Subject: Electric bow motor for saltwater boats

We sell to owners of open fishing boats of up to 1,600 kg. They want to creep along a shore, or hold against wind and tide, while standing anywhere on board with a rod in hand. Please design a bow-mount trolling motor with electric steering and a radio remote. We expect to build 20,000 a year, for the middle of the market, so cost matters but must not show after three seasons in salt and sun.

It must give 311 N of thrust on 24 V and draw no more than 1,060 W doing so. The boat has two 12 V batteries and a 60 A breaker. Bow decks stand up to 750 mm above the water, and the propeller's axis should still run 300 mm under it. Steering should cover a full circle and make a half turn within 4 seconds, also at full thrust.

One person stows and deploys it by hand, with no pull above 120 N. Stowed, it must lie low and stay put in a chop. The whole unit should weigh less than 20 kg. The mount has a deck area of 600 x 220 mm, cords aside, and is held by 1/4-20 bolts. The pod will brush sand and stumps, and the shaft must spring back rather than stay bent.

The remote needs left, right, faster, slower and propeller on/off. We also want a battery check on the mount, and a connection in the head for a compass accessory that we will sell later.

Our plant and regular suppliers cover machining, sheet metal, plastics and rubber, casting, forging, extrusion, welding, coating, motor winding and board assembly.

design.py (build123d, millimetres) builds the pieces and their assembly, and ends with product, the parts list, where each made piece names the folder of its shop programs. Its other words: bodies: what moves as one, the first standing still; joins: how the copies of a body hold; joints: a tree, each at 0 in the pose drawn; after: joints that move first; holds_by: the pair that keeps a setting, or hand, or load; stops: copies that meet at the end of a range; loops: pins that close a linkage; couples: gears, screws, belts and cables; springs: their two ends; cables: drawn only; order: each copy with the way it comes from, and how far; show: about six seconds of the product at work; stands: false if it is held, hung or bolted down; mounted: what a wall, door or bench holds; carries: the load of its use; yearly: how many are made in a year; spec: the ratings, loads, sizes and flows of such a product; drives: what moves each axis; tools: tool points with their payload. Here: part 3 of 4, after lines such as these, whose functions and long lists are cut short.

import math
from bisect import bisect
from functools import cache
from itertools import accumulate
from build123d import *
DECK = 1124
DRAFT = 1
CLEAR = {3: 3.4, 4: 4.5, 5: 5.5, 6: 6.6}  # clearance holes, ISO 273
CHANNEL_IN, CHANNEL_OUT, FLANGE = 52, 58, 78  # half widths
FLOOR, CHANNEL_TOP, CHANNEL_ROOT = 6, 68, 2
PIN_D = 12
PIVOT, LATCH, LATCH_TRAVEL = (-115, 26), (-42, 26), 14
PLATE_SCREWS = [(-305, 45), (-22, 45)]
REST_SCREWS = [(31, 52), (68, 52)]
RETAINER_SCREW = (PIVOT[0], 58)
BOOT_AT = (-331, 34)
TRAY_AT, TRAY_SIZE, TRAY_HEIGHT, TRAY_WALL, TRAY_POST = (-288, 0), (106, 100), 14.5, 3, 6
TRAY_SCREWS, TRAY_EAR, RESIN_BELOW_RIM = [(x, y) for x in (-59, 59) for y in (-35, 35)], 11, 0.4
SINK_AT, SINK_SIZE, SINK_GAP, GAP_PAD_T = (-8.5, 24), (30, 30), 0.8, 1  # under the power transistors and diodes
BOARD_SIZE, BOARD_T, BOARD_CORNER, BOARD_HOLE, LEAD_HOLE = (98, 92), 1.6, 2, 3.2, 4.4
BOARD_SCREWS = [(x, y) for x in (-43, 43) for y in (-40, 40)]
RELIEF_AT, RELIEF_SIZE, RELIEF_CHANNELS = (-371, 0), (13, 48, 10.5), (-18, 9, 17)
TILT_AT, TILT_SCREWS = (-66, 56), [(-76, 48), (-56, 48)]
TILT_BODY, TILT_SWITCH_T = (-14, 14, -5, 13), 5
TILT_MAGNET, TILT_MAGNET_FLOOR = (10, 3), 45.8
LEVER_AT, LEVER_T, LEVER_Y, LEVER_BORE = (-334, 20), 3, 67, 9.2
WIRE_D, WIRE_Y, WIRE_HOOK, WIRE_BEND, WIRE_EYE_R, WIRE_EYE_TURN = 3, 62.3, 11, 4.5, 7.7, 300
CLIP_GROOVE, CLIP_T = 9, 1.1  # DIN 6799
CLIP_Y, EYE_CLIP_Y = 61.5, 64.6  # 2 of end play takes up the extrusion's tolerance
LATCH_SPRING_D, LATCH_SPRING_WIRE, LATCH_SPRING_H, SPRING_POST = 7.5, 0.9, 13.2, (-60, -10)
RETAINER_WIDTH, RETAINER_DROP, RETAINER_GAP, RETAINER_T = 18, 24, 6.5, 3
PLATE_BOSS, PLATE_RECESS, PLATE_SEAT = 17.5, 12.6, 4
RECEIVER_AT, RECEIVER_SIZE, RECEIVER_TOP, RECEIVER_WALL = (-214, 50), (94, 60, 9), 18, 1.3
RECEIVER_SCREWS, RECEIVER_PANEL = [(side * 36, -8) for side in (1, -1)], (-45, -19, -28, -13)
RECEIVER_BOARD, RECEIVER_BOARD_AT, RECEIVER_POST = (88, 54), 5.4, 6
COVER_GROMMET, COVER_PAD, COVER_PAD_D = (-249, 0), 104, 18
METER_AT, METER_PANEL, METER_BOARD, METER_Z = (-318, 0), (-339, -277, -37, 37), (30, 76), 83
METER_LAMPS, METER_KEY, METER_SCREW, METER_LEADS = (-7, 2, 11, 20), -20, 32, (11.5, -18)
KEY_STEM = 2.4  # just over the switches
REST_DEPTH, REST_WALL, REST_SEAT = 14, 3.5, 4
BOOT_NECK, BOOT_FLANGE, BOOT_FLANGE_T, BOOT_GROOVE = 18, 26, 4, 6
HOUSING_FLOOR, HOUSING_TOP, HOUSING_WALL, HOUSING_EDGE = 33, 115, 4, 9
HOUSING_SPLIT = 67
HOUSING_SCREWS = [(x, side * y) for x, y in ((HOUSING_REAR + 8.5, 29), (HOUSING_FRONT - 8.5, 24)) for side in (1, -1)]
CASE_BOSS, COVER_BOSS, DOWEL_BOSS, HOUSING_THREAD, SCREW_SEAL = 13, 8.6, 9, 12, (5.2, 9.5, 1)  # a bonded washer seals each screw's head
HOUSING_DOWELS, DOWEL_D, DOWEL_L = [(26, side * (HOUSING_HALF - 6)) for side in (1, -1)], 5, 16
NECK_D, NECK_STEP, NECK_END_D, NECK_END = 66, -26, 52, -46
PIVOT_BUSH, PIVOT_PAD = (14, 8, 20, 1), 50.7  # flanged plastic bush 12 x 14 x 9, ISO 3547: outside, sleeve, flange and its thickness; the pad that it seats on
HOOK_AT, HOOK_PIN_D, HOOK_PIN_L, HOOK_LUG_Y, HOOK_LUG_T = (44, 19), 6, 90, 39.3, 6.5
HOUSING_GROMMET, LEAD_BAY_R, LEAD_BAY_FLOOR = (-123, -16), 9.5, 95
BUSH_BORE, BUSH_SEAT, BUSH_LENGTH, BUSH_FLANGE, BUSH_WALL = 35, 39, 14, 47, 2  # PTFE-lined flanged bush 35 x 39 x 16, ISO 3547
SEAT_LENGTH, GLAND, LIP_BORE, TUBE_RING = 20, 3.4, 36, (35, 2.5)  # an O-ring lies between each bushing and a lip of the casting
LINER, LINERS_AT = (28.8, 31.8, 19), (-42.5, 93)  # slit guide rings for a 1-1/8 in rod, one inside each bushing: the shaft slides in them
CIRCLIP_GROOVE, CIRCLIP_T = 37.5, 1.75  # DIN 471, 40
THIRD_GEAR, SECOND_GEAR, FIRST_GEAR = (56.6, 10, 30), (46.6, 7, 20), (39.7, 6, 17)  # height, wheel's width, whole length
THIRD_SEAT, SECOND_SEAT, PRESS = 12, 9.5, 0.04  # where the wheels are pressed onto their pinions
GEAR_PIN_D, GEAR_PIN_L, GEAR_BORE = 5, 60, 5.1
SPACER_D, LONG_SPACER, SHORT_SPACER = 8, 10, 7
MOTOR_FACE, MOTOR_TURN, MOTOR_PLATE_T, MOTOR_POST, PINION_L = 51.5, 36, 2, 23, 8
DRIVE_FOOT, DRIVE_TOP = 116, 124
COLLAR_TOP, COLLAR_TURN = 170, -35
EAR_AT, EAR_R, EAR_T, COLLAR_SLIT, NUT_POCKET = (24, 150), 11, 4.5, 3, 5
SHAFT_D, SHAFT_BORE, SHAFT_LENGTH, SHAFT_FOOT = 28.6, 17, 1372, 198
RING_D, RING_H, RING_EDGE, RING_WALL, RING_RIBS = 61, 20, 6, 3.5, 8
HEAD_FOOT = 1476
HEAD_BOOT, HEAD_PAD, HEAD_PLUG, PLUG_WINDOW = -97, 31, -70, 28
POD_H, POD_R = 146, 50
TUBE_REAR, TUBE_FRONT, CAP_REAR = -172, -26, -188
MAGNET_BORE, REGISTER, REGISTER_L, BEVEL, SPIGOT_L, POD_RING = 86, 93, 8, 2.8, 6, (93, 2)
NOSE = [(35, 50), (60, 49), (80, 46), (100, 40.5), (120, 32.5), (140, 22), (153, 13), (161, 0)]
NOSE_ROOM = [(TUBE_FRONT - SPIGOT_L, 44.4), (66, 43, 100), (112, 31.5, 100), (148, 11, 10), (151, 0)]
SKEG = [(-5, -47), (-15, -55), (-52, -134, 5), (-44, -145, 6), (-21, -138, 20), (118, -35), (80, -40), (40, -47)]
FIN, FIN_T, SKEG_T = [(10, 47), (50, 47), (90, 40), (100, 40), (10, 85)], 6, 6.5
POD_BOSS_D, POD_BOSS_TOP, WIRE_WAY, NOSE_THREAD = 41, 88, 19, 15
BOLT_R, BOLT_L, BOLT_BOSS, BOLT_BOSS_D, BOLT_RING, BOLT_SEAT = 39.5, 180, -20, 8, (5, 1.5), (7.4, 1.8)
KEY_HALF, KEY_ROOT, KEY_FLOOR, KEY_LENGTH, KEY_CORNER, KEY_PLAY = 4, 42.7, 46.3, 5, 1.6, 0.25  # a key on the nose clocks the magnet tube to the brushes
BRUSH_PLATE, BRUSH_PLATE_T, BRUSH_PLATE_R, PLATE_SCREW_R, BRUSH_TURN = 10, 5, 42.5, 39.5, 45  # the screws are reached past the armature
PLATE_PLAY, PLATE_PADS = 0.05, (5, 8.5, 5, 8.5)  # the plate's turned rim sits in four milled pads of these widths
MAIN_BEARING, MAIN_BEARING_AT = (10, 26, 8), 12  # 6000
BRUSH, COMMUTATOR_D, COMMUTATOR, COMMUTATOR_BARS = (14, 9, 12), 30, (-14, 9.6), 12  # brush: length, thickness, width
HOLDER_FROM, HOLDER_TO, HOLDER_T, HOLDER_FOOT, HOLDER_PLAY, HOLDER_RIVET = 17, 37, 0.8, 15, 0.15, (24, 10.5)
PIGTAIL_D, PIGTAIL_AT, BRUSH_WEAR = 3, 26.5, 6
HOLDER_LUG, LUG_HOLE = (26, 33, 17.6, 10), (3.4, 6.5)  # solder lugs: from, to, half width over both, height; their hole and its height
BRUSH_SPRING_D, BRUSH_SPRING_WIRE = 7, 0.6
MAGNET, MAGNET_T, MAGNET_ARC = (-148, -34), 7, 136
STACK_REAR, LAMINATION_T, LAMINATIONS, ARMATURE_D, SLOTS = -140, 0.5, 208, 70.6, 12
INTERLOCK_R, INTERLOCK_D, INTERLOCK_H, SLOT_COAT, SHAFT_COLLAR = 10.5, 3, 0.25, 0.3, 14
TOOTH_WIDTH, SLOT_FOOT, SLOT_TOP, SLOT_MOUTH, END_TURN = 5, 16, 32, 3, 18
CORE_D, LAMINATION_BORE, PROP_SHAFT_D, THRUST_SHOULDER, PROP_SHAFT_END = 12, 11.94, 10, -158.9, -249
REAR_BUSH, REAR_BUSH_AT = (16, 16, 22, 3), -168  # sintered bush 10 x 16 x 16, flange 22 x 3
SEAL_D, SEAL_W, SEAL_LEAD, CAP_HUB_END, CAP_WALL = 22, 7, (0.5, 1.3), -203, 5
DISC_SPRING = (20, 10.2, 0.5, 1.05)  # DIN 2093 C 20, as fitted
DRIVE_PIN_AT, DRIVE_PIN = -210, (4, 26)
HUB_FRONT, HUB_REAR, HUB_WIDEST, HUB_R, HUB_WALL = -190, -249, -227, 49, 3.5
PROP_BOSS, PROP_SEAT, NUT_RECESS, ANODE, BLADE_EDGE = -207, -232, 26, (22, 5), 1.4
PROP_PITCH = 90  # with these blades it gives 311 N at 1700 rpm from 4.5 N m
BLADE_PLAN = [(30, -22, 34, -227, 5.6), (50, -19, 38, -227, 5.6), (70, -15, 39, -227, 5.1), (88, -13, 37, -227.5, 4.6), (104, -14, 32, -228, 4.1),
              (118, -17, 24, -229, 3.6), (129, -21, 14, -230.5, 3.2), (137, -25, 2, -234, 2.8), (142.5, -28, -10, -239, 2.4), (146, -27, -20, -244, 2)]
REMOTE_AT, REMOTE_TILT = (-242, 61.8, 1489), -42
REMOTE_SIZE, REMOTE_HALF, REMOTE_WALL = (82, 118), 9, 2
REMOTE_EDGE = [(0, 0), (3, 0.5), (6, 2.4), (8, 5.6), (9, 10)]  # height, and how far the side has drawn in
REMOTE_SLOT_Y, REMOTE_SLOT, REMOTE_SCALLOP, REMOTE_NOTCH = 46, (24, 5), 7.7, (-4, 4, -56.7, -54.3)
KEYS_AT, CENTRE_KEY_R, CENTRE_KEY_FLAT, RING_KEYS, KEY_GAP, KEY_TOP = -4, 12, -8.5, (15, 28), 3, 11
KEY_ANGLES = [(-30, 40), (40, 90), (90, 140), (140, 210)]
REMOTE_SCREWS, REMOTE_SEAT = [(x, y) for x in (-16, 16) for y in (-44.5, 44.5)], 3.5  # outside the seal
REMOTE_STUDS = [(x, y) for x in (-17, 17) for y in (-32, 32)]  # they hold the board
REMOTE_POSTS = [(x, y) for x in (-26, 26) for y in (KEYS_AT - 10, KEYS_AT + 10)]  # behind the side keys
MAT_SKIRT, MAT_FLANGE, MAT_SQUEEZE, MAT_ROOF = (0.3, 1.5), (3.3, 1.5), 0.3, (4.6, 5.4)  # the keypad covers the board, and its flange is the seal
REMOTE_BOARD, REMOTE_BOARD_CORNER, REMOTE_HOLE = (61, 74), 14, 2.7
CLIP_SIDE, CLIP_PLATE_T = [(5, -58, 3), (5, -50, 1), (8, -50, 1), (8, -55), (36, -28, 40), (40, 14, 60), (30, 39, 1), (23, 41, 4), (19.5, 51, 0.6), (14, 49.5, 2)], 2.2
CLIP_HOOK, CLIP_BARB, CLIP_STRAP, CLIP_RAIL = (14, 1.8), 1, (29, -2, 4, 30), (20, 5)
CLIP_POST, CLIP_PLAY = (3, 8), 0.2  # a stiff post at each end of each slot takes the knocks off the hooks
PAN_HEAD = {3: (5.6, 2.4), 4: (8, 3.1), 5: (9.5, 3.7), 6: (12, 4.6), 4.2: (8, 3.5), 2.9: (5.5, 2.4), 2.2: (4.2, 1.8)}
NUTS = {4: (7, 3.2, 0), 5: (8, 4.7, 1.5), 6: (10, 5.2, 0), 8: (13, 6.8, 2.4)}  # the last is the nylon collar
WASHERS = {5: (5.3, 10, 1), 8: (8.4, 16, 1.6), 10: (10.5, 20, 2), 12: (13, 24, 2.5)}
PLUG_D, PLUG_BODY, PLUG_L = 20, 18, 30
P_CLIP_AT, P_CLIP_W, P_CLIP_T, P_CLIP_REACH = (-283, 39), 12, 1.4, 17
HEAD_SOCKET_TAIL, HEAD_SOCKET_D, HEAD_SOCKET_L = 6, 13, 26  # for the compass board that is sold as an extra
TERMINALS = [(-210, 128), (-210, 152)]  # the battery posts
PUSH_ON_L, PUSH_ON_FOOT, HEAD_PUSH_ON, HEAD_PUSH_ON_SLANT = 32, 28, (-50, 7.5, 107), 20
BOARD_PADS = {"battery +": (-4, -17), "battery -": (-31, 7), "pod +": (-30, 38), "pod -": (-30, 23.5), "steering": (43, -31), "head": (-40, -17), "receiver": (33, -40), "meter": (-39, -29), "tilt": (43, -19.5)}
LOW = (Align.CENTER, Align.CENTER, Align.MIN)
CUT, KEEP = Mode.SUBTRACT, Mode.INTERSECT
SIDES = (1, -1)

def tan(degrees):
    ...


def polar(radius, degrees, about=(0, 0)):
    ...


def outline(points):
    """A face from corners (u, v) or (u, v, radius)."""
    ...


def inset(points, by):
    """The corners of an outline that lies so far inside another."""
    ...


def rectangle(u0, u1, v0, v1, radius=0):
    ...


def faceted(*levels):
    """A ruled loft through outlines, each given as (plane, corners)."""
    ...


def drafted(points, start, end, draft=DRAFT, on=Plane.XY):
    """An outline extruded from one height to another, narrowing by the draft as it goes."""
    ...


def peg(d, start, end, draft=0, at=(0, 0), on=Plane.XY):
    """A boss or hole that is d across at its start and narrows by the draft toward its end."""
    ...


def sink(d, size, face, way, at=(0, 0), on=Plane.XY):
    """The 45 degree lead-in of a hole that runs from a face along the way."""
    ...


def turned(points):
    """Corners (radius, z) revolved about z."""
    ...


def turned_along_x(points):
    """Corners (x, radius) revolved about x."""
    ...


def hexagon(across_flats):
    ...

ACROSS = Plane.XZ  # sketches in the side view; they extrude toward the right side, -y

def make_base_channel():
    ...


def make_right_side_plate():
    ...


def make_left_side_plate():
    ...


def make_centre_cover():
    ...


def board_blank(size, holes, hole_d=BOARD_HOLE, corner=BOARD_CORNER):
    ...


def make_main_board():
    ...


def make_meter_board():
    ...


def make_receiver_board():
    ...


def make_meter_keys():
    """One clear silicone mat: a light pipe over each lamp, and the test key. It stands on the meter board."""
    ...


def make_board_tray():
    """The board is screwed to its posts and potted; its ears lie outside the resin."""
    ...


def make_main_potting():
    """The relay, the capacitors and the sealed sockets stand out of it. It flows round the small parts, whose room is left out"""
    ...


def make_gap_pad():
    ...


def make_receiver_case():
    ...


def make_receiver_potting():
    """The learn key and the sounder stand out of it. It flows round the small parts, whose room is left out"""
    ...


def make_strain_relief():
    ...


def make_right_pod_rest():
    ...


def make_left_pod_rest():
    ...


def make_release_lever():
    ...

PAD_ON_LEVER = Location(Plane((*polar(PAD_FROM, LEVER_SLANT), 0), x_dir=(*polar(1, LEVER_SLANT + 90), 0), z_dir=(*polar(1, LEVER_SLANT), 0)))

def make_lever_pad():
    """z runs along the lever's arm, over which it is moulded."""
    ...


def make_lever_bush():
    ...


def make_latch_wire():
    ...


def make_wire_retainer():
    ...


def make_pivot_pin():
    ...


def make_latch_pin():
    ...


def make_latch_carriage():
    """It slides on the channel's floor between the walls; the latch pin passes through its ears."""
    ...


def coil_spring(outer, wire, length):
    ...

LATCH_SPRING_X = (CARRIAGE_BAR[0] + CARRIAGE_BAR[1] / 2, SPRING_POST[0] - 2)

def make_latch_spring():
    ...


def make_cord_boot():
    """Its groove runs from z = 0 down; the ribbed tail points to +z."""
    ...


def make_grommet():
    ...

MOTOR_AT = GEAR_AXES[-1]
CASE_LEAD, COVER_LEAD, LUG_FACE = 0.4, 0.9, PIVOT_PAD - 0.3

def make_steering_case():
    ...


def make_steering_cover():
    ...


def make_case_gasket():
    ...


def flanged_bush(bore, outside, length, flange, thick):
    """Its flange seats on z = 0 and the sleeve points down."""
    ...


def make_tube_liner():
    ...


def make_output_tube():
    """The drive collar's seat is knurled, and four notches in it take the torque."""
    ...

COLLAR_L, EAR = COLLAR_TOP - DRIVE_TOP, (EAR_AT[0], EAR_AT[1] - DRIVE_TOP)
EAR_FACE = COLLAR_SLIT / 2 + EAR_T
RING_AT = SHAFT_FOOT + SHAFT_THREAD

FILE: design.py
def make_blanking_plug():
    """It fills the wide end of the cord's window and keeps the boot from sliding out; a bead on each side snaps over the pad."""
    half = PLUG_WINDOW / 2
    side = [(half + 2.5, -2), (half + 2.6, 0), (half - 0.05, 0), (half - 0.05, BOOT_GROOVE), (half + 0.6, BOOT_GROOVE + 0.1), (half - 0.6, BOOT_GROOVE + 2.5)]
    with BuildPart() as plug:
        add(drafted([*side, *((-y, z) for y, z in reversed(side))], -half - 2, half + 4, 0, Plane.YZ))
        add([drafted(rectangle(0.2 - half, half + 3, -half - 2.6, half + 2.6, 3), 0, -2).fuse(drafted(rectangle(0.2 - half, half - 0.1, -half - 1, half + 1, 4.5), 0, BOOT_GROOVE + 3, 0.5))], mode=KEEP)
        add([drafted(rectangle(2.5 - half, half - 2.5, 2.2 - half, half - 2.2, 2), BOOT_GROOVE + 3, 0.3), peg(HEAD_SOCKET_TAIL, -2, 1)], mode=CUT)
    return plug.part


ALONG = Plane.YZ  # sketches across the pod; they extrude toward its nose
BOLTS = [(side * BOLT_R, 0) for side in SIDES]
BRUSH_PLATE_SCREWS = [polar(PLATE_SCREW_R, BRUSH_TURN + 90 * side) for side in SIDES]
BRUSH_PLATE_SEAT = BRUSH_PLATE + BRUSH_PLATE_T


def fin(points, thickness):
    with BuildPart() as blade:
        add([faceted((ACROSS, points), (ACROSS.offset(side * thickness * 0.3), inset(points, 0.7)), (ACROSS.offset(side * thickness / 2), inset(points, 3.2))) for side in SIDES])
    return blade.part


def nose_room():
    return turned_along_x([(NOSE_ROOM[0][0], 0), *NOSE_ROOM])


def nose_boss(angle, width, start):
    """It runs from the circle of the bolts into the wall, and on toward the tip."""
    inner, half = BOLT_R - BOLT_BOSS_D / 2, width / 2
    return Rot(angle, 0, 0) * drafted([(inner, 2 - half), (inner + 2, -half), (POD_R + 5, -half), (POD_R + 5, half), (inner + 2, half), (inner, half - 2)], start, 125, -0.6, ALONG)


def plate_seat(stock):
    """The room for the brush plate's rim, with its lead-in; with stock, as it is cast."""
    r, x, lead_in = BRUSH_PLATE_R + PLATE_PLAY / 2 - stock, BRUSH_PLATE, 1.1 + stock
    return turned_along_x([(x, 0), (x, r + lead_in), (x + lead_in, r), (BRUSH_PLATE_SEAT - stock, r - stock / 3), (BRUSH_PLATE_SEAT - stock, 0)])


def key_section(play):
    return rectangle(KEY_ROOT, KEY_FLOOR - play, play - KEY_HALF, KEY_HALF - play, KEY_CORNER)


@cache
def nose_blank(stock=0):
    with BuildPart() as inside:
        add([nose_boss(BRUSH_TURN + 90 * k, width, BRUSH_PLATE + 0.3) for k, width in enumerate(PLATE_PADS)])
        add(plate_seat(stock), mode=CUT)
        add([nose_boss(angle, BOLT_BOSS_D, BOLT_BOSS) for angle in (0, 180)])
        add(turned_along_x([(-40, 0), *((p[0], p[1] + 1.5, *p[2:]) for p in NOSE_ROOM[:-1]), (153, 0)]), mode=KEEP)
    with BuildPart() as nose:
        with BuildSketch():
            with BuildLine():
                Polyline(NOSE[-1], (TUBE_FRONT - SPIGOT_L, 0), (TUBE_FRONT - SPIGOT_L, REGISTER / 2 - 0.6), (TUBE_FRONT - SPIGOT_L + 0.6, REGISTER / 2 - 0.04), (TUBE_FRONT, REGISTER / 2 - 0.04), (TUBE_FRONT, POD_R), NOSE[0])
                Spline(*NOSE, tangents=((1, 0), (0, -1)), tangent_scalars=(1, 1))
            make_face()
        revolve(axis=Axis.X)
        add([fin(SKEG, SKEG_T), fin(FIN, FIN_T), peg(POD_BOSS_D, POD_BOSS_TOP, 35)])
        add(nose_room(), mode=CUT)
        add([*inside.part.solids(), drafted(key_section(KEY_PLAY), TUBE_FRONT - SPIGOT_L - KEY_LENGTH, BOLT_BOSS + 1, -0.6, ALONG)])
    return nose.part


def nose_holes():
    holes = [peg(SHAFT_D, POD_BOSS_TOP, SHAFT_FOOT - POD_H - 4), peg(WIRE_WAY, POD_BOSS_TOP, 36)]
    return holes + [peg(d, x, x + NOSE_THREAD, 0, at, ALONG) for d, x, places in ((5, BOLT_BOSS, BOLTS), (4, BRUSH_PLATE_SEAT, BRUSH_PLATE_SCREWS)) for at in places]


def make_nose():
    with BuildPart() as nose:
        add(nose_blank())
        add(nose_holes(), mode=CUT)
    return nose.part


KEYWAY_DEPTH = SPIGOT_L + KEY_LENGTH + 1


def make_magnet_tube():
    """The keyway is at the nose's end only. It also sets the tube on the mandrel that places the magnets while their glue cures."""
    length, r, seat = TUBE_FRONT - TUBE_REAR, MAGNET_BORE / 2, REGISTER / 2
    end = [(r, REGISTER_L), (seat, REGISTER_L - 0.5), (seat, BEVEL), (seat + BEVEL, 0), (POD_R, 0)]
    with BuildPart() as tube:
        add(turned([*end, *((radius, length - z) for radius, z in reversed(end))]))
        add(drafted(rectangle(r - 5, KEY_FLOOR, -KEY_HALF, KEY_HALF, KEY_CORNER), length - KEYWAY_DEPTH, length, 0), mode=CUT)
    return tube.part


def make_magnet():
    with BuildPart() as magnet:
        with BuildSketch(Plane.XZ):
            add(outline(rectangle(MAGNET_BORE / 2 - MAGNET_T, MAGNET_BORE / 2 - 0.05, 0, MAGNET[1] - MAGNET[0])))
        revolve(axis=Axis.Z, revolution_arc=MAGNET_ARC)
    return magnet.part


CAP_INSIDE, SEAL_FLOOR = CAP_REAR + CAP_WALL, CAP_HUB_END + 2 * SEAL_W + 0.5


@cache
def cap_blank():
    """z runs forward along the propeller's axis."""
    spigot, end = REGISTER / 2 - 0.04, TUBE_REAR + SPIGOT_L
    with BuildPart() as cap:
        add(turned([(0, CAP_HUB_END), (14.6, CAP_HUB_END, 1), (15.2, CAP_REAR, 1.5), (POD_R - 0.4, CAP_REAR, 1.5), (POD_R, TUBE_REAR), (spigot, TUBE_REAR), (spigot, end - 0.6), (spigot - 0.6, end),
                    (44.4, end), (43.7, CAP_INSIDE, 2), (13.2, CAP_INSIDE, 1.5), (12.4, REAR_BUSH_AT), (0, REAR_BUSH_AT)]))
        add([Rot(0, 0, angle) * drafted(rectangle(10, 45, -1.3, 1.3), TUBE_REAR - 2, CAP_INSIDE - 1, -3) for angle in range(45, 360, 90)])
    return cap.part


def make_rear_cap():
    with BuildPart() as cap:
        add(cap_blank())
        add([peg(REAR_BUSH[0], REAR_BUSH_AT, CAP_HUB_END), peg(SEAL_D, CAP_HUB_END, SEAL_FLOOR)], mode=CUT)
        wider, deep = SEAL_LEAD
        add([sink(REAR_BUSH[0], 0.6, REAR_BUSH_AT, -1), turned([(0, CAP_HUB_END), (SEAL_D / 2 + wider, CAP_HUB_END), (SEAL_D / 2, CAP_HUB_END + deep), (0, CAP_HUB_END + deep)])], mode=CUT)
        add([hole for at in BOLTS for hole in (peg(CLEAR[5], CAP_REAR, CAP_INSIDE + 3, 0, at), peg(BOLT_SEAT[0], CAP_REAR, CAP_REAR + BOLT_SEAT[1], 0, at))], mode=CUT)
    return cap.part


STACK_L = LAMINATIONS * LAMINATION_T


def armature_steps():
    """Corners (radius, z) of the armature shaft from its threaded end forward. The stack's seat is knurled; stack and commutator are pressed against the collar between them."""
    r, core, collar, nose = PROP_SHAFT_D / 2, CORE_D / 2, SHAFT_COLLAR / 2, MAIN_BEARING_AT + MAIN_BEARING[2] + 0.5
    return [(3.2, PROP_SHAFT_END), (4, PROP_SHAFT_END + 0.8), (4, PROP_SEAT + 2), (r - 0.8, PROP_SEAT + 2), (r, PROP_SEAT + 4), (r, THRUST_SHOULDER), (core - 0.15, THRUST_SHOULDER), (core - 0.15, STACK_REAR - 2),
            (core, STACK_REAR - 1), (core, STACK_REAR + STACK_L), (collar, STACK_REAR + STACK_L), (collar, COMMUTATOR[0]), (core, COMMUTATOR[0]),
            (core, MAIN_BEARING_AT - 0.8), (core - 0.3, MAIN_BEARING_AT), (r, MAIN_BEARING_AT), (r, nose - 0.5), (r - 0.5, nose)]


def make_armature_shaft():
    steps = armature_steps()
    with BuildPart() as shaft:
        add(turned([(0, steps[0][1]), *steps, (0, steps[-1][1])]))
        add(peg(DRIVE_PIN[0], -CORE_D, CORE_D, 0, (0, DRIVE_PIN_AT), ACROSS), mode=CUT)
    return shaft.part


def slot_corners(mouth=True):
    """One winding slot, on +x, between teeth of even width."""
    half = lambda x: x * tan(180 / SLOTS) - TOOTH_WIDTH / 2 / math.cos(math.pi / SLOTS)
    side = [(SLOT_FOOT, half(SLOT_FOOT), 0.8), (SLOT_TOP - 1, half(SLOT_TOP - 1), 1)] + ([(SLOT_TOP + 0.5, SLOT_MOUTH / 2), (ARMATURE_D / 2 + 2, SLOT_MOUTH / 2)] if mouth else [])
    return [(p[0], -p[1], *p[2:]) for p in side] + side[::-1]


INTERLOCKS = [polar(INTERLOCK_R, 15 + 120 * k) for k in range(3)]


def make_lamination():
    """Three half-sheared pegs lock each sheet into the next, so that the stack leaves the die in one piece with its slots in line."""
    with BuildPart() as lamination:
        with BuildSketch():
            Circle(ARMATURE_D / 2)
            Circle(LAMINATION_BORE / 2, mode=CUT)
            with PolarLocations(0, SLOTS):
                add(outline(slot_corners()), mode=CUT)
        extrude(amount=LAMINATION_T)
        add([peg(INTERLOCK_D, LAMINATION_T, LAMINATION_T + INTERLOCK_H, 0, at) for at in INTERLOCKS])
        add([peg(INTERLOCK_D, 0, INTERLOCK_H, 0, at) for at in INTERLOCKS], mode=CUT)
    return lamination.part


def make_slot_insulation():
    """Epoxy, fused onto the slots' walls and both ends of the stack before it is wound."""
    with BuildPart() as coat:
        with BuildSketch(Plane.XY.offset(-SLOT_COAT)):
            Circle(SLOT_TOP + 1.5)
            Circle(SLOT_FOOT - 2.5, mode=CUT)
            with PolarLocations(0, SLOTS):
                add(outline(inset(slot_corners(), SLOT_COAT)), mode=CUT)
        extrude(amount=STACK_L + 2 * SLOT_COAT)
        with BuildSketch():
            Circle(ARMATURE_D / 2)
            with PolarLocations(0, SLOTS):
                add(outline(slot_corners()), mode=CUT)
        extrude(amount=STACK_L, mode=CUT)
    return coat.part


def make_winding():
    """The coils in the slots, with their end turns."""
    inner, last = SLOT_FOOT - 2, STACK_L + END_TURN - 2
    with BuildPart() as winding:
        with BuildSketch(Plane.XY.offset(-3)):
            with PolarLocations(0, SLOTS):
                add(outline(inset(slot_corners(False), SLOT_COAT)))
        extrude(amount=STACK_L + 6)
        add([turned([(inner, z), (SLOT_TOP, z), (SLOT_TOP, z + way * END_TURN, 11), (inner, z + way * END_TURN, 6)]) for z, way in ((-SLOT_COAT, -1), (STACK_L + SLOT_COAT, 1))])
        add(turned([(15, last), (20, last), (COMMUTATOR_D / 2 + 2, COMMUTATOR[0] - STACK_REAR), (COMMUTATOR_D / 2 - 2, COMMUTATOR[0] - STACK_REAR)]))  # its ends run to the commutator
    return winding.part


def make_commutator():
    length = COMMUTATOR[1] - COMMUTATOR[0]
    with BuildPart() as commutator:
        Cylinder(COMMUTATOR_D / 2, length, align=LOW)
        chamfer(commutator.edges().sort_by(Axis.Z)[-1], 1)  # it leads the brushes on
        Cylinder(COMMUTATOR_D / 2 + 3, 4, align=LOW)  # risers
        Cylinder(CORE_D / 2 - 0.02, length, align=LOW, mode=CUT)
        with PolarLocations(COMMUTATOR_D / 2 + 1, COMMUTATOR_BARS, 15):
            Box(4, 0.6, length, align=LOW, mode=CUT)
    return commutator.part


HOLDER_RIVETS = [(way * HOLDER_RIVET[0], side * HOLDER_RIVET[1]) for way in SIDES for side in SIDES]


def plate_notches():
    """For the bosses of the through-bolts, and for the plate's own screws."""
    notch = lambda angle, radius, half: Rot(0, 0, angle) * drafted(rectangle(radius - half, POD_R, -half, half, 0.9 * half), 0, BRUSH_PLATE_T, -DRAFT)
    return [cut for turn in (0, 180) for cut in (notch(turn - BRUSH_TURN, BOLT_R, 5.6), notch(turn + 90, PLATE_SCREW_R, CLEAR[4] / 2))]


def make_brush_plate():
    """The holders lie on z = 0, along x; the bearing's hub points to the nose."""
    r, bore, top = BRUSH_PLATE_R, MAIN_BEARING[1], MAIN_BEARING_AT + MAIN_BEARING[2] - BRUSH_PLATE
    with BuildPart() as plate:
        add([turned([(0, 0), (r, 0), (r, BRUSH_PLATE_T - 0.6), (r - 0.6, BRUSH_PLATE_T), (0, BRUSH_PLATE_T)]), peg(bore + 9, BRUSH_PLATE_T, top + 3.5, DRAFT)])
        add([peg(bore - 2 * PRESS, 0, top), sink(bore - 2 * PRESS, 0.7, 0, 1), peg(bore - 5, top, top + 3.5, -DRAFT)], mode=CUT)
        add(plate_notches(), mode=CUT)
        add([peg(3.1, 0, BRUSH_PLATE_T, -0.5, at) for at in HOLDER_RIVETS], mode=CUT)
    return plate.part


HOLDER_HALF, HOLDER_HIGH = BRUSH[1] / 2 + HOLDER_PLAY, BRUSH[2] + 2 * HOLDER_PLAY


def make_brush_holder():
    """A brass hat section on z = 0, with a tab that the spring bears on, a slot in which the brush's pigtail follows the wear, and two solder lugs for the pigtail and for the lead."""
    t, w, h, (x0, x1, reach, high) = HOLDER_T, HOLDER_HALF, HOLDER_HIGH, HOLDER_LUG
    hat = [(w, h, t), (w, 0, 2 * t), (HOLDER_FOOT, 0), (HOLDER_FOOT, t), (w + t, t, t), (w + t, h + t, 2 * t)]
    tab = [(HOLDER_TO, h), (HOLDER_TO + 2, h, t), (HOLDER_TO + 2, 2), (HOLDER_TO + 2 + t, 2), (HOLDER_TO + 2 + t, h + t, 2 * t), (HOLDER_TO, h + t)]
    solder_lug = [(HOLDER_FOOT, 0, 0), (reach, 0, 2 * t), (reach, high, 0), (reach - t, high, 0), (reach - t, t, t), (HOLDER_FOOT, t, 0)]
    with BuildPart() as holder:
        add(drafted([*hat, *((-p[0], *p[1:]) for p in reversed(hat))], HOLDER_FROM, HOLDER_TO, 0, Plane.YZ))
        add(drafted(tab, t - w, w - t, 0, ACROSS))
        add([drafted([(side * y, z, r) for y, z, r in solder_lug], x0, x1, 0, Plane.YZ) for side in SIDES])
        add([peg(3.1, 0, t, 0, at) for at in HOLDER_RIVETS[:2]], mode=CUT)
        add([peg(LUG_HOLE[0], side * HOLDER_FOOT, side * reach, 0, ((x0 + x1) / 2, LUG_HOLE[1]), ACROSS) for side in SIDES], mode=CUT)
        with BuildSketch(Plane.XY.offset(h)):
            with Locations((PIGTAIL_AT - BRUSH_WEAR / 2, 0)):
                SlotCenterToCenter(BRUSH_WEAR, PIGTAIL_D + 0.4)
        extrude(amount=t, mode=CUT)
    return holder.part


def make_brush():
    length, thick, width = BRUSH
    with BuildPart() as brush:
        add(drafted(rectangle(COMMUTATOR_D / 2 - 1, COMMUTATOR_D / 2 + length, -thick / 2, thick / 2), HOLDER_PLAY, HOLDER_PLAY + width, 0))
        Cylinder(COMMUTATOR_D / 2, 3 * width, mode=CUT)
    return brush.part


BRUSH_SPRING_L = HOLDER_TO + 2 - COMMUTATOR_D / 2 - BRUSH[0]


def make_brush_spring():
    return coil_spring(BRUSH_SPRING_D, BRUSH_SPRING_WIRE, BRUSH_SPRING_L)


def blade_row(z, y0, y1, x, thick):
    half = PROP_PITCH * (math.atan(y1 / z) - math.atan(y0 / z)) / (4 * math.pi)
    return z, y0, x - half, y1, x + half, thick


BLADE_ROWS = [blade_row(*row) for row in BLADE_PLAN]

def blade():
    """Ogival sections from the root to the swept tip."""
    wires = []
    for z, y0, x0, y1, x1, thick in BLADE_ROWS:
        faces = [[Vector(x0 + (x1 - x0) * s + side * (BLADE_EDGE + (thick - BLADE_EDGE) * 4 * s * (1 - s)) / 2, y0 + (y1 - y0) * s, z) for s in (0, 0.5, 1)[::side]] for side in SIDES]
        wires.append(Wire([edge for face, other in (faces, faces[::-1]) for edge in (Edge.make_spline(face, parameters=[0, 1, 2]), Edge.make_line(face[-1], other[0]))]))
    return Solid.make_loft(wires)


def hub_room(wall):
    return turned_along_x([(HUB_FRONT + 1, 0), (HUB_FRONT + 1, HUB_R - wall + 0.3), (HUB_REAR + wall + 3, HUB_R - wall - 0.7, 5), (HUB_REAR + wall, 19), (HUB_REAR + wall, 0)])


def nut_recess():
    return peg(NUT_RECESS, PROP_SEAT, HUB_REAR - 1, -DRAFT, on=ALONG)


def make_propeller():
    root = blade().cut(peg(2 * HUB_R - HUB_WALL, HUB_FRONT, HUB_REAR - 5, on=ALONG))
    with BuildPart() as ribs:
        add([Rot(angle, 0, 0) * drafted(rectangle(8.5, HUB_R - 2, -1, 1), PROP_BOSS - 6, HUB_REAR, -0.6, ALONG) for angle in (0, 50, 130, 180, 230, 310)])
        add(hub_room(1.5), mode=KEEP)
    with BuildPart() as propeller:
        add(turned_along_x([(HUB_FRONT, 0), (HUB_FRONT, HUB_R - 0.35), (HUB_WIDEST, HUB_R), (HUB_REAR + 3, HUB_R - 0.2, 5), (HUB_REAR, 19), (HUB_REAR, 0)]))
        add(hub_room(HUB_WALL - 0.6), mode=CUT)
        add([peg(18, PROP_BOSS, PROP_SEAT, -DRAFT, on=ALONG), peg(NUT_RECESS + 6, PROP_SEAT + 4, HUB_REAR + 2.5, -DRAFT, on=ALONG)])
        add(drafted(rectangle(-5, 5, -16, 16, 3), PROP_BOSS, PROP_SEAT + 2, -0.5, ALONG))
        add(ribs.part.solids())
        add(drafted(rectangle(-2.1, 2.1, -DRIVE_PIN[1] / 2 - 0.4, DRIVE_PIN[1] / 2 + 0.4), PROP_BOSS, DRIVE_PIN_AT - DRIVE_PIN[0] / 2, 0.5, ALONG), mode=CUT)
        add([drafted(rectangle(-1.9, 1.9, side * 9.5, side * 13), DRIVE_PIN_AT - 1, PROP_SEAT + 4, 0.5, ALONG) for side in SIDES], mode=CUT)
        add([nut_recess(), peg(PROP_SHAFT_D + 0.1, PROP_SEAT, PROP_BOSS, -0.5, on=ALONG)], mode=CUT)
        add([root, Rot(180, 0, 0) * root])
    return propeller.part


def make_anode():
    with BuildPart() as anode:
        add(peg(ANODE[0], 0, ANODE[1], 3))
        add(peg(8.4, 0, ANODE[1], -3), mode=CUT)
    return anode.part


def remote_body(wall=0):
    """One half of the remote, from its seam up, or the room inside it."""
    a, b = (v / 2 - wall for v in REMOTE_SIZE)
    rows = [(z * (REMOTE_HALF - wall) / REMOTE_HALF, drawn * (1 - wall / 12)) for z, drawn in REMOTE_EDGE]
    with BuildPart() as half:
        for z, drawn in rows:
            with BuildSketch(Plane.XY.offset(z)):
                Ellipse(a - drawn - z * tan(2), b - drawn - z * tan(2))
        loft()
    return half.part


def remote_slots(grow=0, wider=0):
    length, width = REMOTE_SLOT[0] / 2 + grow, REMOTE_SLOT[1] / 2 + grow
    return [drafted(rectangle(-length, length, side * (REMOTE_SLOT_Y - width - wider), side * (REMOTE_SLOT_Y + width), 1.5 + grow), 0, REMOTE_HALF + 1, -DRAFT) for side in SIDES]


def key_faces(grow=0):
    """The propeller key, and round it right, faster, slower and left."""
    with BuildSketch() as keys:
        Circle(RING_KEYS[1] + grow)
        Circle(RING_KEYS[0] - grow, mode=CUT)
        add(outline([(0, 0), polar(80, KEY_ANGLES[-1][1]), (0, -80), polar(80, KEY_ANGLES[0][0])]).moved(Pos(0, -grow)), mode=CUT)
        with Locations(*(Rot(0, 0, angle) for _, angle in KEY_ANGLES[:-1])):
            Rectangle(40, KEY_GAP - 2 * grow, align=(Align.MIN, Align.CENTER), mode=CUT)
        with BuildSketch():
            Circle(CENTRE_KEY_R + grow)
            with Locations((0, CENTRE_KEY_FLAT - grow)):
                Rectangle(40, 20, align=(Align.CENTER, Align.MAX), mode=CUT)
        fillet(keys.vertices(), 1.5)
    return [Pos(0, KEYS_AT) * face for face in keys.sketch.faces()]


def key_spots():
    return [(0, KEYS_AT + 1), *(polar(sum(RING_KEYS) / 2, (a + b) / 2, (0, KEYS_AT)) for a, b in KEY_ANGLES)]


def remote_shell(bosses, wider=0):
    with BuildPart() as inside:
        add([*remote_slots(1.6, wider), *bosses])
        add(remote_body(REMOTE_WALL / 2), mode=KEEP)
    with BuildPart() as shell:
        add(remote_body())
        add(remote_body(REMOTE_WALL), mode=CUT)
        add(inside.part.solids())
        add(remote_slots(0, wider), mode=CUT)
    return shell.part


def key_windows():
    return [Solid.extrude(Pos(0, 0, REMOTE_HALF - REMOTE_WALL - 0.1) * face, (0, 0, REMOTE_WALL + 1)) for face in key_faces(0.3)]


def round_board(by):
    """An outline so far outside the remote's board."""
    x, y = (v / 2 + by for v in REMOTE_BOARD)
    return rectangle(-x, x, -y, y, REMOTE_BOARD_CORNER + by)


def sealing_wall(inner, outer, start):
    return drafted(round_board(outer), start, REMOTE_HALF, -0.6).cut(drafted(round_board(inner), start, REMOTE_HALF, 0.6))


def make_remote_front():
    """A wall inside it presses the keypad's flange onto the wall of the back."""
    (reach, thick), half = MAT_FLANGE, REMOTE_SLOT[0] / 2
    with BuildPart() as front:
        add(remote_shell([sealing_wall(MAT_SKIRT[1] + 0.3, reach, thick - MAT_SQUEEZE), *(peg(5.4, 0, REMOTE_HALF, -DRAFT, at) for at in REMOTE_SCREWS),
                          *(peg(3, MAT_ROOF[1] - 0.1, REMOTE_HALF, -DRAFT, at) for at in REMOTE_STUDS)]))
        add([*key_windows(), *(peg(1.8, 0, 6.7, 0.6, at) for at in REMOTE_SCREWS)], mode=CUT)
        add([drafted(rectangle(-half, half, side * REMOTE_SLOT_Y, side * REMOTE_SIZE[1]), REMOTE_SCALLOP, REMOTE_HALF + 1, -10) for side in SIDES], mode=CUT)
        add(drafted(rectangle(*REMOTE_NOTCH, 0.8), 5.8, REMOTE_HALF, -3), mode=CUT)
    return front.part


def remote_recesses():
    return [peg(4.8, REMOTE_SEAT, REMOTE_HALF + 1, -DRAFT, at) for at in REMOTE_SCREWS]


def make_remote_back():
    bosses = [*(peg(7.6, 0, REMOTE_HALF, -DRAFT, at) for at in REMOTE_SCREWS), *(peg(d, 0, REMOTE_HALF, -DRAFT, at) for d, places in ((4, REMOTE_STUDS), (2.2, REMOTE_POSTS)) for at in places)]
    with BuildPart() as back:
        add(remote_shell([sealing_wall(MAT_SKIRT[1], MAT_FLANGE[0] + 0.8, 0), *bosses], CLIP_BARB))  # the barbs pass freely
        add([*remote_recesses(), *(peg(2.5, 0, REMOTE_SEAT + 0.5, 0, at) for at in REMOTE_SCREWS)], mode=CUT)
    return back.part


def make_remote_board():
    return board_blank(REMOTE_BOARD, REMOTE_STUDS, REMOTE_HOLE, REMOTE_BOARD_CORNER)


def make_keypad():
    """One unbroken skin over the board; its flange lies on the seam."""
    (inner, outer), (reach, thick), (ceiling, roof) = MAT_SKIRT, MAT_FLANGE, MAT_ROOF
    with BuildPart() as keypad:
        add([drafted(round_board(reach), 0, thick), drafted(round_board(outer), thick, roof, 3)])
        add(drafted(round_board(inner), 0, ceiling), mode=CUT)
        for face in key_faces():
            extrude(Pos(0, 0, roof) * face, KEY_TOP - roof, dir=(0, 0, 1))
        fillet(keypad.edges().group_by(Axis.Z)[-1], 0.6)
        add([peg(4, ceiling, BOARD_T + KEY_STEM, DRAFT, at) for at in key_spots()])
        add([stud for at in REMOTE_STUDS for stud in (peg(5, ceiling, BOARD_T, DRAFT, at), peg(REMOTE_HOLE - 0.1, BOARD_T, 0.3, DRAFT, at))])
    return keypad.part


def clip_windows():
    inner = REMOTE_SLOT_Y - REMOTE_SLOT[1] / 2 + 0.3
    return [drafted(rectangle(-CLIP_HOOK[0] / 2 - 1, CLIP_HOOK[0] / 2 + 1, side * (inner + 0.2), side * (inner - 4)), 0, -CLIP_PLATE_T, -DRAFT) for side in SIDES]


def make_remote_clip():
    """The remote lies on z = 0; two hooks pass through its slots and snap over its face."""
    inner, (width, thick), high = REMOTE_SLOT_Y - REMOTE_SLOT[1] / 2 + 0.3, CLIP_HOOK, 2 * REMOTE_HALF + 0.05
    hook = [(inner + 0.2, 0), (inner + thick + 0.5, 0), (inner + thick, high + 2.4), (inner + 0.8, high + 2.4), (inner - CLIP_BARB - 0.1, high + 0.5), (inner - CLIP_BARB - 0.1, high), (inner, high)]
    x, y, strap_w, strap_l = CLIP_STRAP
    with BuildPart() as clip:
        add(drafted([*CLIP_SIDE, *((-p[0], *p[1:]) for p in reversed(CLIP_SIDE))], 0, -CLIP_PLATE_T))
        end, near, far = REMOTE_SLOT[0] / 2 - CLIP_PLAY, REMOTE_SLOT_Y - REMOTE_SLOT[1] / 2 - CLIP_BARB + CLIP_PLAY, REMOTE_SLOT_Y + REMOTE_SLOT[1] / 2 - CLIP_PLAY
        add([drafted(rectangle(way * (end - CLIP_POST[0]), way * end, side * near, side * far, 1.4), 0, CLIP_POST[1], 0.5) for way in SIDES for side in SIDES])
        add([drafted([(side * u, v) for u, v in hook], -width, width, 0, Plane.YZ) & drafted(rectangle(-width / 2, width / 2, -70, 70), 0, 30) for side in SIDES])
        add([drafted(rectangle(side * CLIP_RAIL[0] - 0.8, side * CLIP_RAIL[0] + 0.8, -28, 42), -CLIP_PLATE_T, -CLIP_PLATE_T - CLIP_RAIL[1]) for side in SIDES])
        add([*clip_windows(), *(drafted(rectangle(side * x - strap_w / 2, side * x + strap_w / 2, y - strap_l / 2, y + strap_l / 2, 1.5), 0, -CLIP_PLATE_T, -DRAFT) for side in SIDES)], mode=CUT)
        add([peg(5, 0, -CLIP_PLATE_T, -DRAFT, (side * (CLIP_RAIL[0] - 5), v)) for side in SIDES for v in range(-12, 30, 11)], mode=CUT)
    return clip.part


def pan_screw(d, length, point=False):
    head, high = PAN_HEAD[d]
    tip = [(0.1 * d, -length), (d / 2, 0.8 * d - length)] if point else [(0.38 * d, -length), (d / 2, 0.12 * d - length)]
    with BuildPart() as screw:
        add(turned([(0, -length), *tip, (d / 2, 0), (head / 2, 0), (head / 2, high, 0.55 * high), (0, high)]))
        with Locations(Pos(0, 0, high), Pos(0, 0, high) * Rot(0, 0, 90)):
            Box(0.5 * head, 0.12 * head, high, mode=CUT)
    return screw.part


def socket_screw(d, length, head, high):
    with BuildPart() as screw:
        add(turned([(0, -length), (0.38 * d, -length), (d / 2, 0.12 * d - length), (d / 2, 0), (head / 2, 0), (head / 2, high, 0.08 * head), (0, high)]))
        add(drafted(hexagon(d - 1), high - d / 2, high, 0), mode=CUT)
    return screw.part


def make_collar_bolt():
    with BuildPart() as bolt:
        add([drafted(hexagon(10), 0, 4, 0), turned([(0, -35), (2.4, -35), (3, -34.4), (3, 0), (0, 0)])])
    return bolt.part


def hexagon_nut(d):
    flats, high, collar = NUTS[d]
    with BuildPart() as nut:
        add(drafted(hexagon(flats), 0, high, 0))
        add(turned([(0, 0), (flats / 2, 0), (0.6 * flats, 0.07 * flats), (0.6 * flats, high - 0.07 * flats), (flats / 2, high), (0, high)]), mode=KEEP)
        if collar:
            add(turned([(0, high), (0.47 * flats, high), (0.47 * flats, high + collar, 0.8), (0, high + collar)]))
        Cylinder(d / 2, 40, mode=CUT)
    return nut.part


def sleeve(bore, outside, length):
    with BuildPart() as part:
        with BuildSketch():
            Circle(outside / 2)
            Circle(bore / 2, mode=CUT)
        extrude(amount=length)
    return part.part


def dowel(d, length):
    with BuildPart() as pin:
        Cylinder(d / 2, length, align=LOW)
        chamfer(pin.edges().filter_by(GeomType.CIRCLE), 0.1 * d)
    return pin.part


def make_spring_pin():
    with BuildPart() as pin:
        add(dowel(HOOK_PIN_D, HOOK_PIN_L))
        Cylinder(HOOK_PIN_D / 2 - 1.2, HOOK_PIN_L, align=LOW, mode=CUT)
        add(drafted(rectangle(-0.36, 0.36, -HOOK_PIN_D, 0), 0, HOOK_PIN_L, 0), mode=CUT)
    return pin.part


def make_circlip():
    inner, lug, back, gap, wide = CIRCLIP_GROOVE / 2, 6, 4.4, 5.6, 5
    across = (gap + wide) / 2
    with BuildPart() as ring:
        with BuildSketch():
            with Locations((0, 0.2 * back)):
                Circle(inner + 0.8 * back)
            with Locations(*((side * across, -0.6 * inner) for side in SIDES)):
                Rectangle(wide, inner + lug, align=(Align.CENTER, Align.MAX))
            Circle(inner + lug, mode=KEEP)
            Circle(inner, mode=CUT)
            Rectangle(gap, inner + 2 * lug, align=(Align.CENTER, Align.MAX), mode=CUT)
            with Locations(*((side * across, -inner - 2.8) for side in SIDES)):
                Circle(1.25, mode=CUT)  # for the pliers
        extrude(amount=CIRCLIP_T)
    return ring.part


def o_ring(bore, cord):
    with BuildPart() as ring:
        Torus((bore + cord) / 2, cord / 2)
    return ring.part


def make_e_clip():
    with BuildPart() as clip:
        with BuildSketch():
            Circle(9.25)
            Circle(CLIP_GROOVE / 2, mode=CUT)
            add(outline([(0, -3.8), (3, -3.8), (10, -6.5), (10, 6.5), (3, 3.8), (0, 3.8)]), mode=CUT)
        extrude(amount=CLIP_T)
    return clip.part


def make_holder_rivet():
    grip = BRUSH_PLATE_T + HOLDER_T
    with BuildPart() as rivet:
        add(turned([(0, 1.8), (2.6, 1.8, 1.75), (2.6, 0), (1.5, 0), (1.5, -grip), (2.6, -grip), (2.6, -grip - 1.8, 1.75), (0, -grip - 1.8)]))
    return rivet.part


def make_rear_bush():
    outside, length, flange, t = REAR_BUSH
    with BuildPart() as bush:
        add(turned([(PROP_SHAFT_D / 2 + 0.02, t), (flange / 2, t), (flange / 2, 0), (outside / 2, 0), (outside / 2, t - length + 0.4), (outside / 2 - 0.4, t - length), (PROP_SHAFT_D / 2 + 0.02, t - length)]))
    return bush.part


def make_shaft_seal():
    r, room = PROP_SHAFT_D / 2, (SEAL_D - PROP_SHAFT_D) / 2
    ring = [(0.93, 0), (1, 0.1), (1, 0.9), (0.93, 1), (0.76, 1), (0.72, 0.95), (0.72, 0.28)]
    lip = [(0.3, 0.28), (0.25, 0.42), (0.3, 0.56), (0.3, 0.76), (0.36, 0.8), (0.36, 0.88), (0.3, 0.95), (0.23, 0.95), (0, 0.72), (0.205, 0.28), (0.22, 0)]
    with BuildPart() as seal:
        with BuildSketch(Plane.XZ):
            add(outline([*((r + a * room, b * SEAL_W) for a, b in ring), *((r + a * SEAL_W, b * SEAL_W) for a, b in lip)]))
            with Locations((r + 0.34 * SEAL_W, 0.66 * SEAL_W)):
                Circle(0.07 * SEAL_W)  # garter spring
        revolve(axis=Axis.Z)
    return seal.part


def make_disc_spring():
    outside, bore, t, high = DISC_SPRING
    with BuildPart() as disc:
        add(turned([(outside / 2, 0), (outside / 2, t), (bore / 2, high), (bore / 2, high - t)]))
    return disc.part


def make_control_plug():
    """A mated pair of keyed round plugs with their coupling nut."""
    r = PLUG_D / 2
    half = [(r, 0), (r, 7), (PLUG_BODY / 2, 7), (PLUG_BODY / 2, 22), (r - 4, 24), (4, PLUG_L), (0, PLUG_L)]
    with BuildPart() as plug:
        add(turned([*((u, -v) for u, v in half[:0:-1]), *half[1:]]))
    return plug.part


def make_tilt_switch():
    """It lies on z = 0 against the channel's wall, with y pointing down; it senses at the origin."""
    with BuildPart() as switch:
        add(drafted(rectangle(*TILT_BODY, 2), 0, TILT_SWITCH_T, 0))
        add([peg(CLEAR[3], 0, TILT_SWITCH_T, 0, (x - TILT_AT[0], TILT_AT[1] - h)) for x, h in TILT_SCREWS], mode=CUT)
    return switch.part


def make_accessory_socket():
    """Its tail snaps through the blanking plug."""
    r, tail = HEAD_SOCKET_D / 2, HEAD_SOCKET_TAIL / 2
    with BuildPart() as socket:
        add(turned([(0, -4), (tail - 0.4, -4), (tail + 0.6, -2.05), (tail, -2.05), (tail, 0.3), (r - 1.5, 0.3), (r - 1.5, HEAD_SOCKET_L - 9), (r, HEAD_SOCKET_L - 9), (r, HEAD_SOCKET_L, 1), (0, HEAD_SOCKET_L)]))
    return socket.part


def make_plug_clip():
    """Its lower leg lies on z = 0, with the screw on the z axis; the plug runs along y."""
    t, r, end = P_CLIP_T, PLUG_BODY / 2, 6
    with BuildPart() as clip:
        with BuildSketch(ACROSS):
            with Locations((-P_CLIP_REACH, r + t)):
                Circle(r + t)
            add(outline(rectangle(-P_CLIP_REACH, end, 0, 2 * t + 0.2)))
            with Locations((-P_CLIP_REACH, r + t)):
                Circle(r, mode=CUT)
            add(outline(rectangle(-P_CLIP_REACH, end, t, t + 0.2)), mode=CUT)
        extrude(amount=P_CLIP_W / 2, both=True)
        Cylinder(2.65, 6 * t, mode=CUT)
    return clip.part


def make_ring_terminal():
    with BuildPart() as terminal:
        add([peg(18, 0, 1.2), drafted(rectangle(-16, 0, -4, 4), 0, 1.2, 0), peg(9, -32, -14, 0, (0, 4.5), Plane.YZ)])
        add(peg(10, 0, 1.2), mode=CUT)
    return terminal.part


def make_push_on_terminal():
    """A mated pair in their sleeves, along z."""
    with BuildPart() as pair:
        add([peg(7.5, -PUSH_ON_L / 2, PUSH_ON_L / 2), drafted(rectangle(-3.2, 3.2, -6.2, 6.2, 1), -9, 9, 0)])
    return pair.part


LIFT = DECK + NECK_END - RING_AT - RING_H
DROP = HEAD_FOOT - DECK - COLLAR_TOP


def on_deck(x=0, y=0, h=0, turn=0):
    return Location((x, y, DECK + h), (0, 0, turn))


def outward(side, at, y):
    """On the left (1) or right (-1) of the mount, z pointing away from it."""
    return Location(Plane((at[0], side * y, DECK + at[1]), x_dir=(1, 0, 0), z_dir=(0, side, 0)))


def in_pod(x, at=(0, 0), turn=0):
    """z points to the pod's nose."""
    return Location(Plane((x, at[0], POD_H + at[1]), x_dir=(0, 1, 0), z_dir=(1, 0, 0))) * Rot(0, 0, turn)


def in_head(x=0, y=0, z=0):
    return Pos(x, y, HEAD_FOOT + z)


FLIP = Rot(180, 0, 0)
LEVER_PLACE = outward(-1, LEVER_AT, LEVER_Y)
PAD_PLACE = LEVER_PLACE * PAD_ON_LEVER
RECEIVER_PLACE = outward(-1, RECEIVER_AT, CHANNEL_OUT + RECEIVER_TOP - RECEIVER_SIZE[2])
MOTOR_PLACE = on_deck(*MOTOR_AT, MOTOR_FACE, MOTOR_TURN) * FLIP
COLLAR_PLACE = on_deck(h=DRIVE_TOP, turn=COLLAR_TURN)
KNOB_PLACE = COLLAR_PLACE * Location(Plane((EAR[0], EAR_FACE + NUT_POCKET, EAR[1]), x_dir=(1, 0, 0), z_dir=(0, 1, 0)))
HOLDER_PLACES = [in_pod(BRUSH_PLATE, turn=BRUSH_TURN + turn) * FLIP for turn in (0, 180)]
REMOTE_PLACE = Location(Plane(REMOTE_AT, x_dir=(1, 0, 0), z_dir=(0, -1, 0))) * Rot(0, 0, REMOTE_TILT)
P_CLIP_PLACE = Location(Plane((P_CLIP_AT[0], -CHANNEL_IN, DECK + P_CLIP_AT[1]), x_dir=(0, 0, -1), z_dir=(0, 1, 0)))
PLUG_AT = (P_CLIP_AT[0] - 14, PLUG_BODY / 2 + P_CLIP_T - CHANNEL_IN, P_CLIP_AT[1] + P_CLIP_REACH)
TO_X = Rot(0, 90, 0)
BOARD_TOP = FLOOR + TRAY_POST + BOARD_T
THRUST_FACE = REAR_BUSH_AT + REAR_BUSH[3]
PUSH_ON_PLACES = [*(on_deck(TRAY_AT[0] + BOARD_PADS[name][0], TRAY_AT[1] + BOARD_PADS[name][1], PUSH_ON_FOOT + PUSH_ON_L / 2) for name in ("pod +", "pod -")),
                  *(in_head(HEAD_PUSH_ON[0], side * HEAD_PUSH_ON[1], HEAD_PUSH_ON[2]) * Rot(0, 90 - HEAD_PUSH_ON_SLANT, 0) for side in SIDES)]

if __name__ == "__main__":
    m6x10, m5x16, m4x8, m4x16, m3x5, m3x6 = pan_screw(6, 10), pan_screw(5, 16), pan_screw(4, 8), pan_screw(4, 16), pan_screw(3, 5), pan_screw(3, 6)
    m5x45, head_screw, remote_screw = pan_screw(5, 45), pan_screw(4.2, 16, True), pan_screw(2.2, 9.5, True)
    receiver_screw, meter_screw, tilt_screw = pan_screw(2.9, 16, True), pan_screw(2.9, 9.5, True), pan_screw(3, 10)
    pin_washer, bolt_washer, e_clip, case_dowel = sleeve(*WASHERS[12]), sleeve(*WASHERS[5]), make_e_clip(), dowel(DOWEL_D, DOWEL_L)
    boot, grommet, terminal, push_on = make_cord_boot(), make_grommet(), make_ring_terminal(), make_push_on_terminal()
    bushing, pivot_bush, liner = flanged_bush(BUSH_BORE, BUSH_SEAT, BUSH_LENGTH, BUSH_FLANGE, BUSH_WALL), flanged_bush(PIN_D + 0.06, *PIVOT_BUSH), make_tube_liner()
    gear_pin, long_spacer, screw_seal = dowel(GEAR_PIN_D, GEAR_PIN_L), sleeve(5.3, SPACER_D, LONG_SPACER), sleeve(*SCREW_SEAL)
    tube_ring, pod_ring, bolt_ring, seal, disc = o_ring(*TUBE_RING), o_ring(*POD_RING), o_ring(*BOLT_RING), make_shaft_seal(), make_disc_spring()
    lamination, magnet, bolt, rivet = make_lamination(), make_magnet(), socket_screw(5, BOLT_L, 10, 4), make_holder_rivet()
    holder, brush, brush_spring, plate_screw = make_brush_holder(), make_brush(), make_brush_spring(), socket_screw(4, 16, 7, 4)
    first_top, second_top = FIRST_GEAR[0] + FIRST_GEAR[2], SECOND_GEAR[0] + SECOND_GEAR[2]
    assembly = Compound(children=[
        on_deck() * make_base_channel(),  # Base channel-1
        outward(-1, (0, 0), CHANNEL_OUT) * make_right_side_plate(),  # Right side plate-1
        outward(-1, (0, 0), -CHANNEL_OUT) * make_left_side_plate(),  # Left side plate-1
        *[outward(side, at, CHANNEL_OUT + PLATE_SEAT) * m6x10 for side in SIDES for at in PLATE_SCREWS],  # Side plate screw
        outward(-1, (0, 0), CHANNEL_OUT) * make_right_pod_rest(),  # Right pod rest-1
        outward(-1, (0, 0), -CHANNEL_OUT) * make_left_pod_rest(),  # Left pod rest-1
        *[outward(side, at, CHANNEL_OUT + REST_SEAT) * m6x10 for side in SIDES for at in REST_SCREWS],  # Pod rest screw
        on_deck() * make_centre_cover(),  # Centre cover-1
        on_deck(*METER_AT, METER_Z) * make_meter_board(),  # Meter board-1
        on_deck(*METER_AT, METER_Z + BOARD_T) * make_meter_keys(),  # Meter keys-1
        *[on_deck(METER_AT[0], side * METER_SCREW, METER_Z) * FLIP * meter_screw for side in SIDES],  # Meter screw
        *[place * grommet for place in (on_deck(*COVER_GROMMET, COVER_PAD), on_deck(*HOUSING_GROMMET, LEAD_BAY_FLOOR))],  # Grommet
        on_deck(*TRAY_AT, FLOOR) * make_board_tray(),  # Board tray-1
        on_deck(*TRAY_AT, FLOOR + TRAY_POST - SINK_GAP) * make_gap_pad(),  # Gap pad-1
        on_deck(*TRAY_AT, FLOOR + TRAY_POST) * make_main_board(),  # Main board-1
        *[on_deck(TRAY_AT[0] + x, TRAY_AT[1] + y, BOARD_TOP) * m3x6 for x, y in BOARD_SCREWS],  # Board screw
        on_deck(*TRAY_AT, FLOOR) * make_main_potting(),  # Main potting-1
        *[on_deck(TRAY_AT[0] + x, TRAY_AT[1] + y, FLOOR + TRAY_WALL) * m4x8 for x, y in TRAY_SCREWS],  # Tray screw
        *[place * push_on for place in PUSH_ON_PLACES],  # Push-on terminal
        on_deck(*RELIEF_AT, FLOOR) * make_strain_relief(),  # Strain relief-1
        on_deck(*RELIEF_AT, FLOOR + RELIEF_SIZE[2]) * m5x16,  # Strain relief screw-1
        *[on_deck(*at) * terminal for at in TERMINALS],  # Battery terminal
        outward(1, TILT_AT, CHANNEL_OUT) * make_tilt_switch(),  # Tilt switch-1
        *[outward(1, at, CHANNEL_OUT + TILT_SWITCH_T) * tilt_screw for at in TILT_SCREWS],  # Tilt switch screw
        outward(1, TILT_AT, TILT_MAGNET_FLOOR) * dowel(*TILT_MAGNET),  # Tilt magnet-1
        on_deck(*PLUG_AT) * TO_X * make_control_plug(),  # Control plug-1
        P_CLIP_PLACE * make_plug_clip(),  # Plug clip-1
        outward(-1, P_CLIP_AT, CHANNEL_OUT) * m5x16,  # Plug clip screw-1
        P_CLIP_PLACE * Pos(0, 0, 2 * P_CLIP_T + 0.2) * hexagon_nut(5),  # Plug clip nut-1
        RECEIVER_PLACE * make_receiver_case(),  # Receiver case-1
        RECEIVER_PLACE * Pos(0, 0, RECEIVER_BOARD_AT + BOARD_T) * FLIP * make_receiver_board(),  # Receiver board-1
        RECEIVER_PLACE * make_receiver_potting(),  # Receiver potting-1
        *[RECEIVER_PLACE * Pos(*at) * FLIP * receiver_screw for at in RECEIVER_SCREWS],  # Receiver screw
        *[place * boot for place in (outward(1, BOOT_AT, CHANNEL_OUT), in_head(HEAD_BOOT, 0, HEAD_PAD) * FLIP)],  # Cord boot
        outward(-1, PIVOT, 0) * make_pivot_pin(),  # Pivot pin-1
        outward(-1, LATCH, 0) * make_latch_pin(),  # Latch pin-1
        *[outward(side, PIVOT, LUG_FACE) * pivot_bush for side in SIDES],  # Pivot bush
        *[outward(side, at, CHANNEL_OUT + 0.1) * pin_washer for at in (PIVOT, LATCH) for side in SIDES],  # Pin washer
        *[outward(side, at, y) * e_clip for side, at, y in ((1, PIVOT, CLIP_Y), (-1, PIVOT, CLIP_Y), (1, LATCH, CLIP_Y), (-1, LATCH, EYE_CLIP_Y))],  # E-clip
        on_deck() * make_latch_carriage(),  # Latch carriage-1
        on_deck(LATCH_SPRING_X[0], SPRING_POST[1], LATCH_SPRING_H) * TO_X * make_latch_spring(),  # Latch spring-1
        on_deck(*SPRING_POST, 16.2) * m4x16,  # Spring post-1
        on_deck(*SPRING_POST, FLOOR) * hexagon_nut(4),  # Spring post nut-1
        outward(-1, (0, 0), WIRE_Y) * make_latch_wire(),  # Latch wire-1
        outward(-1, RETAINER_SCREW, CHANNEL_OUT) * make_wire_retainer(),  # Wire retainer-1
        outward(-1, RETAINER_SCREW, CHANNEL_OUT + RETAINER_GAP + RETAINER_T) * m4x16,  # Retainer screw-1
        outward(-1, LEVER_AT, CHANNEL_OUT) * make_lever_bush(),  # Lever bush-1
        LEVER_PLACE * make_release_lever(),  # Release lever-1
        PAD_PLACE * make_lever_pad(),  # Lever pad-1
        outward(-1, LEVER_AT, LEVER_Y + LEVER_T + 0.2) * pan_screw(6, 20),  # Lever screw-1
        on_deck() * make_steering_case(),  # Steering case-1
        on_deck(h=HOUSING_SPLIT) * make_case_gasket(),  # Case gasket-1
        *[on_deck(*at, HOUSING_SPLIT - DOWEL_L / 2) * case_dowel for at in HOUSING_DOWELS],  # Case dowel
        on_deck() * make_steering_cover(),  # Steering cover-1
        *[on_deck(*at, HOUSING_FLOOR) * FLIP * screw_seal for at in HOUSING_SCREWS],  # Case screw seal
        *[on_deck(*at, HOUSING_FLOOR - SCREW_SEAL[2]) * FLIP * m5x45 for at in HOUSING_SCREWS],  # Case screw
        *[place * bushing for place in (on_deck(h=NECK_STEP), on_deck(h=HOUSING_TOP - SEAT_LENGTH) * FLIP)],  # Tube bushing
        on_deck() * make_output_tube(),  # Output tube-1
        *[on_deck(h=h) * liner for h in LINERS_AT],  # Tube liner
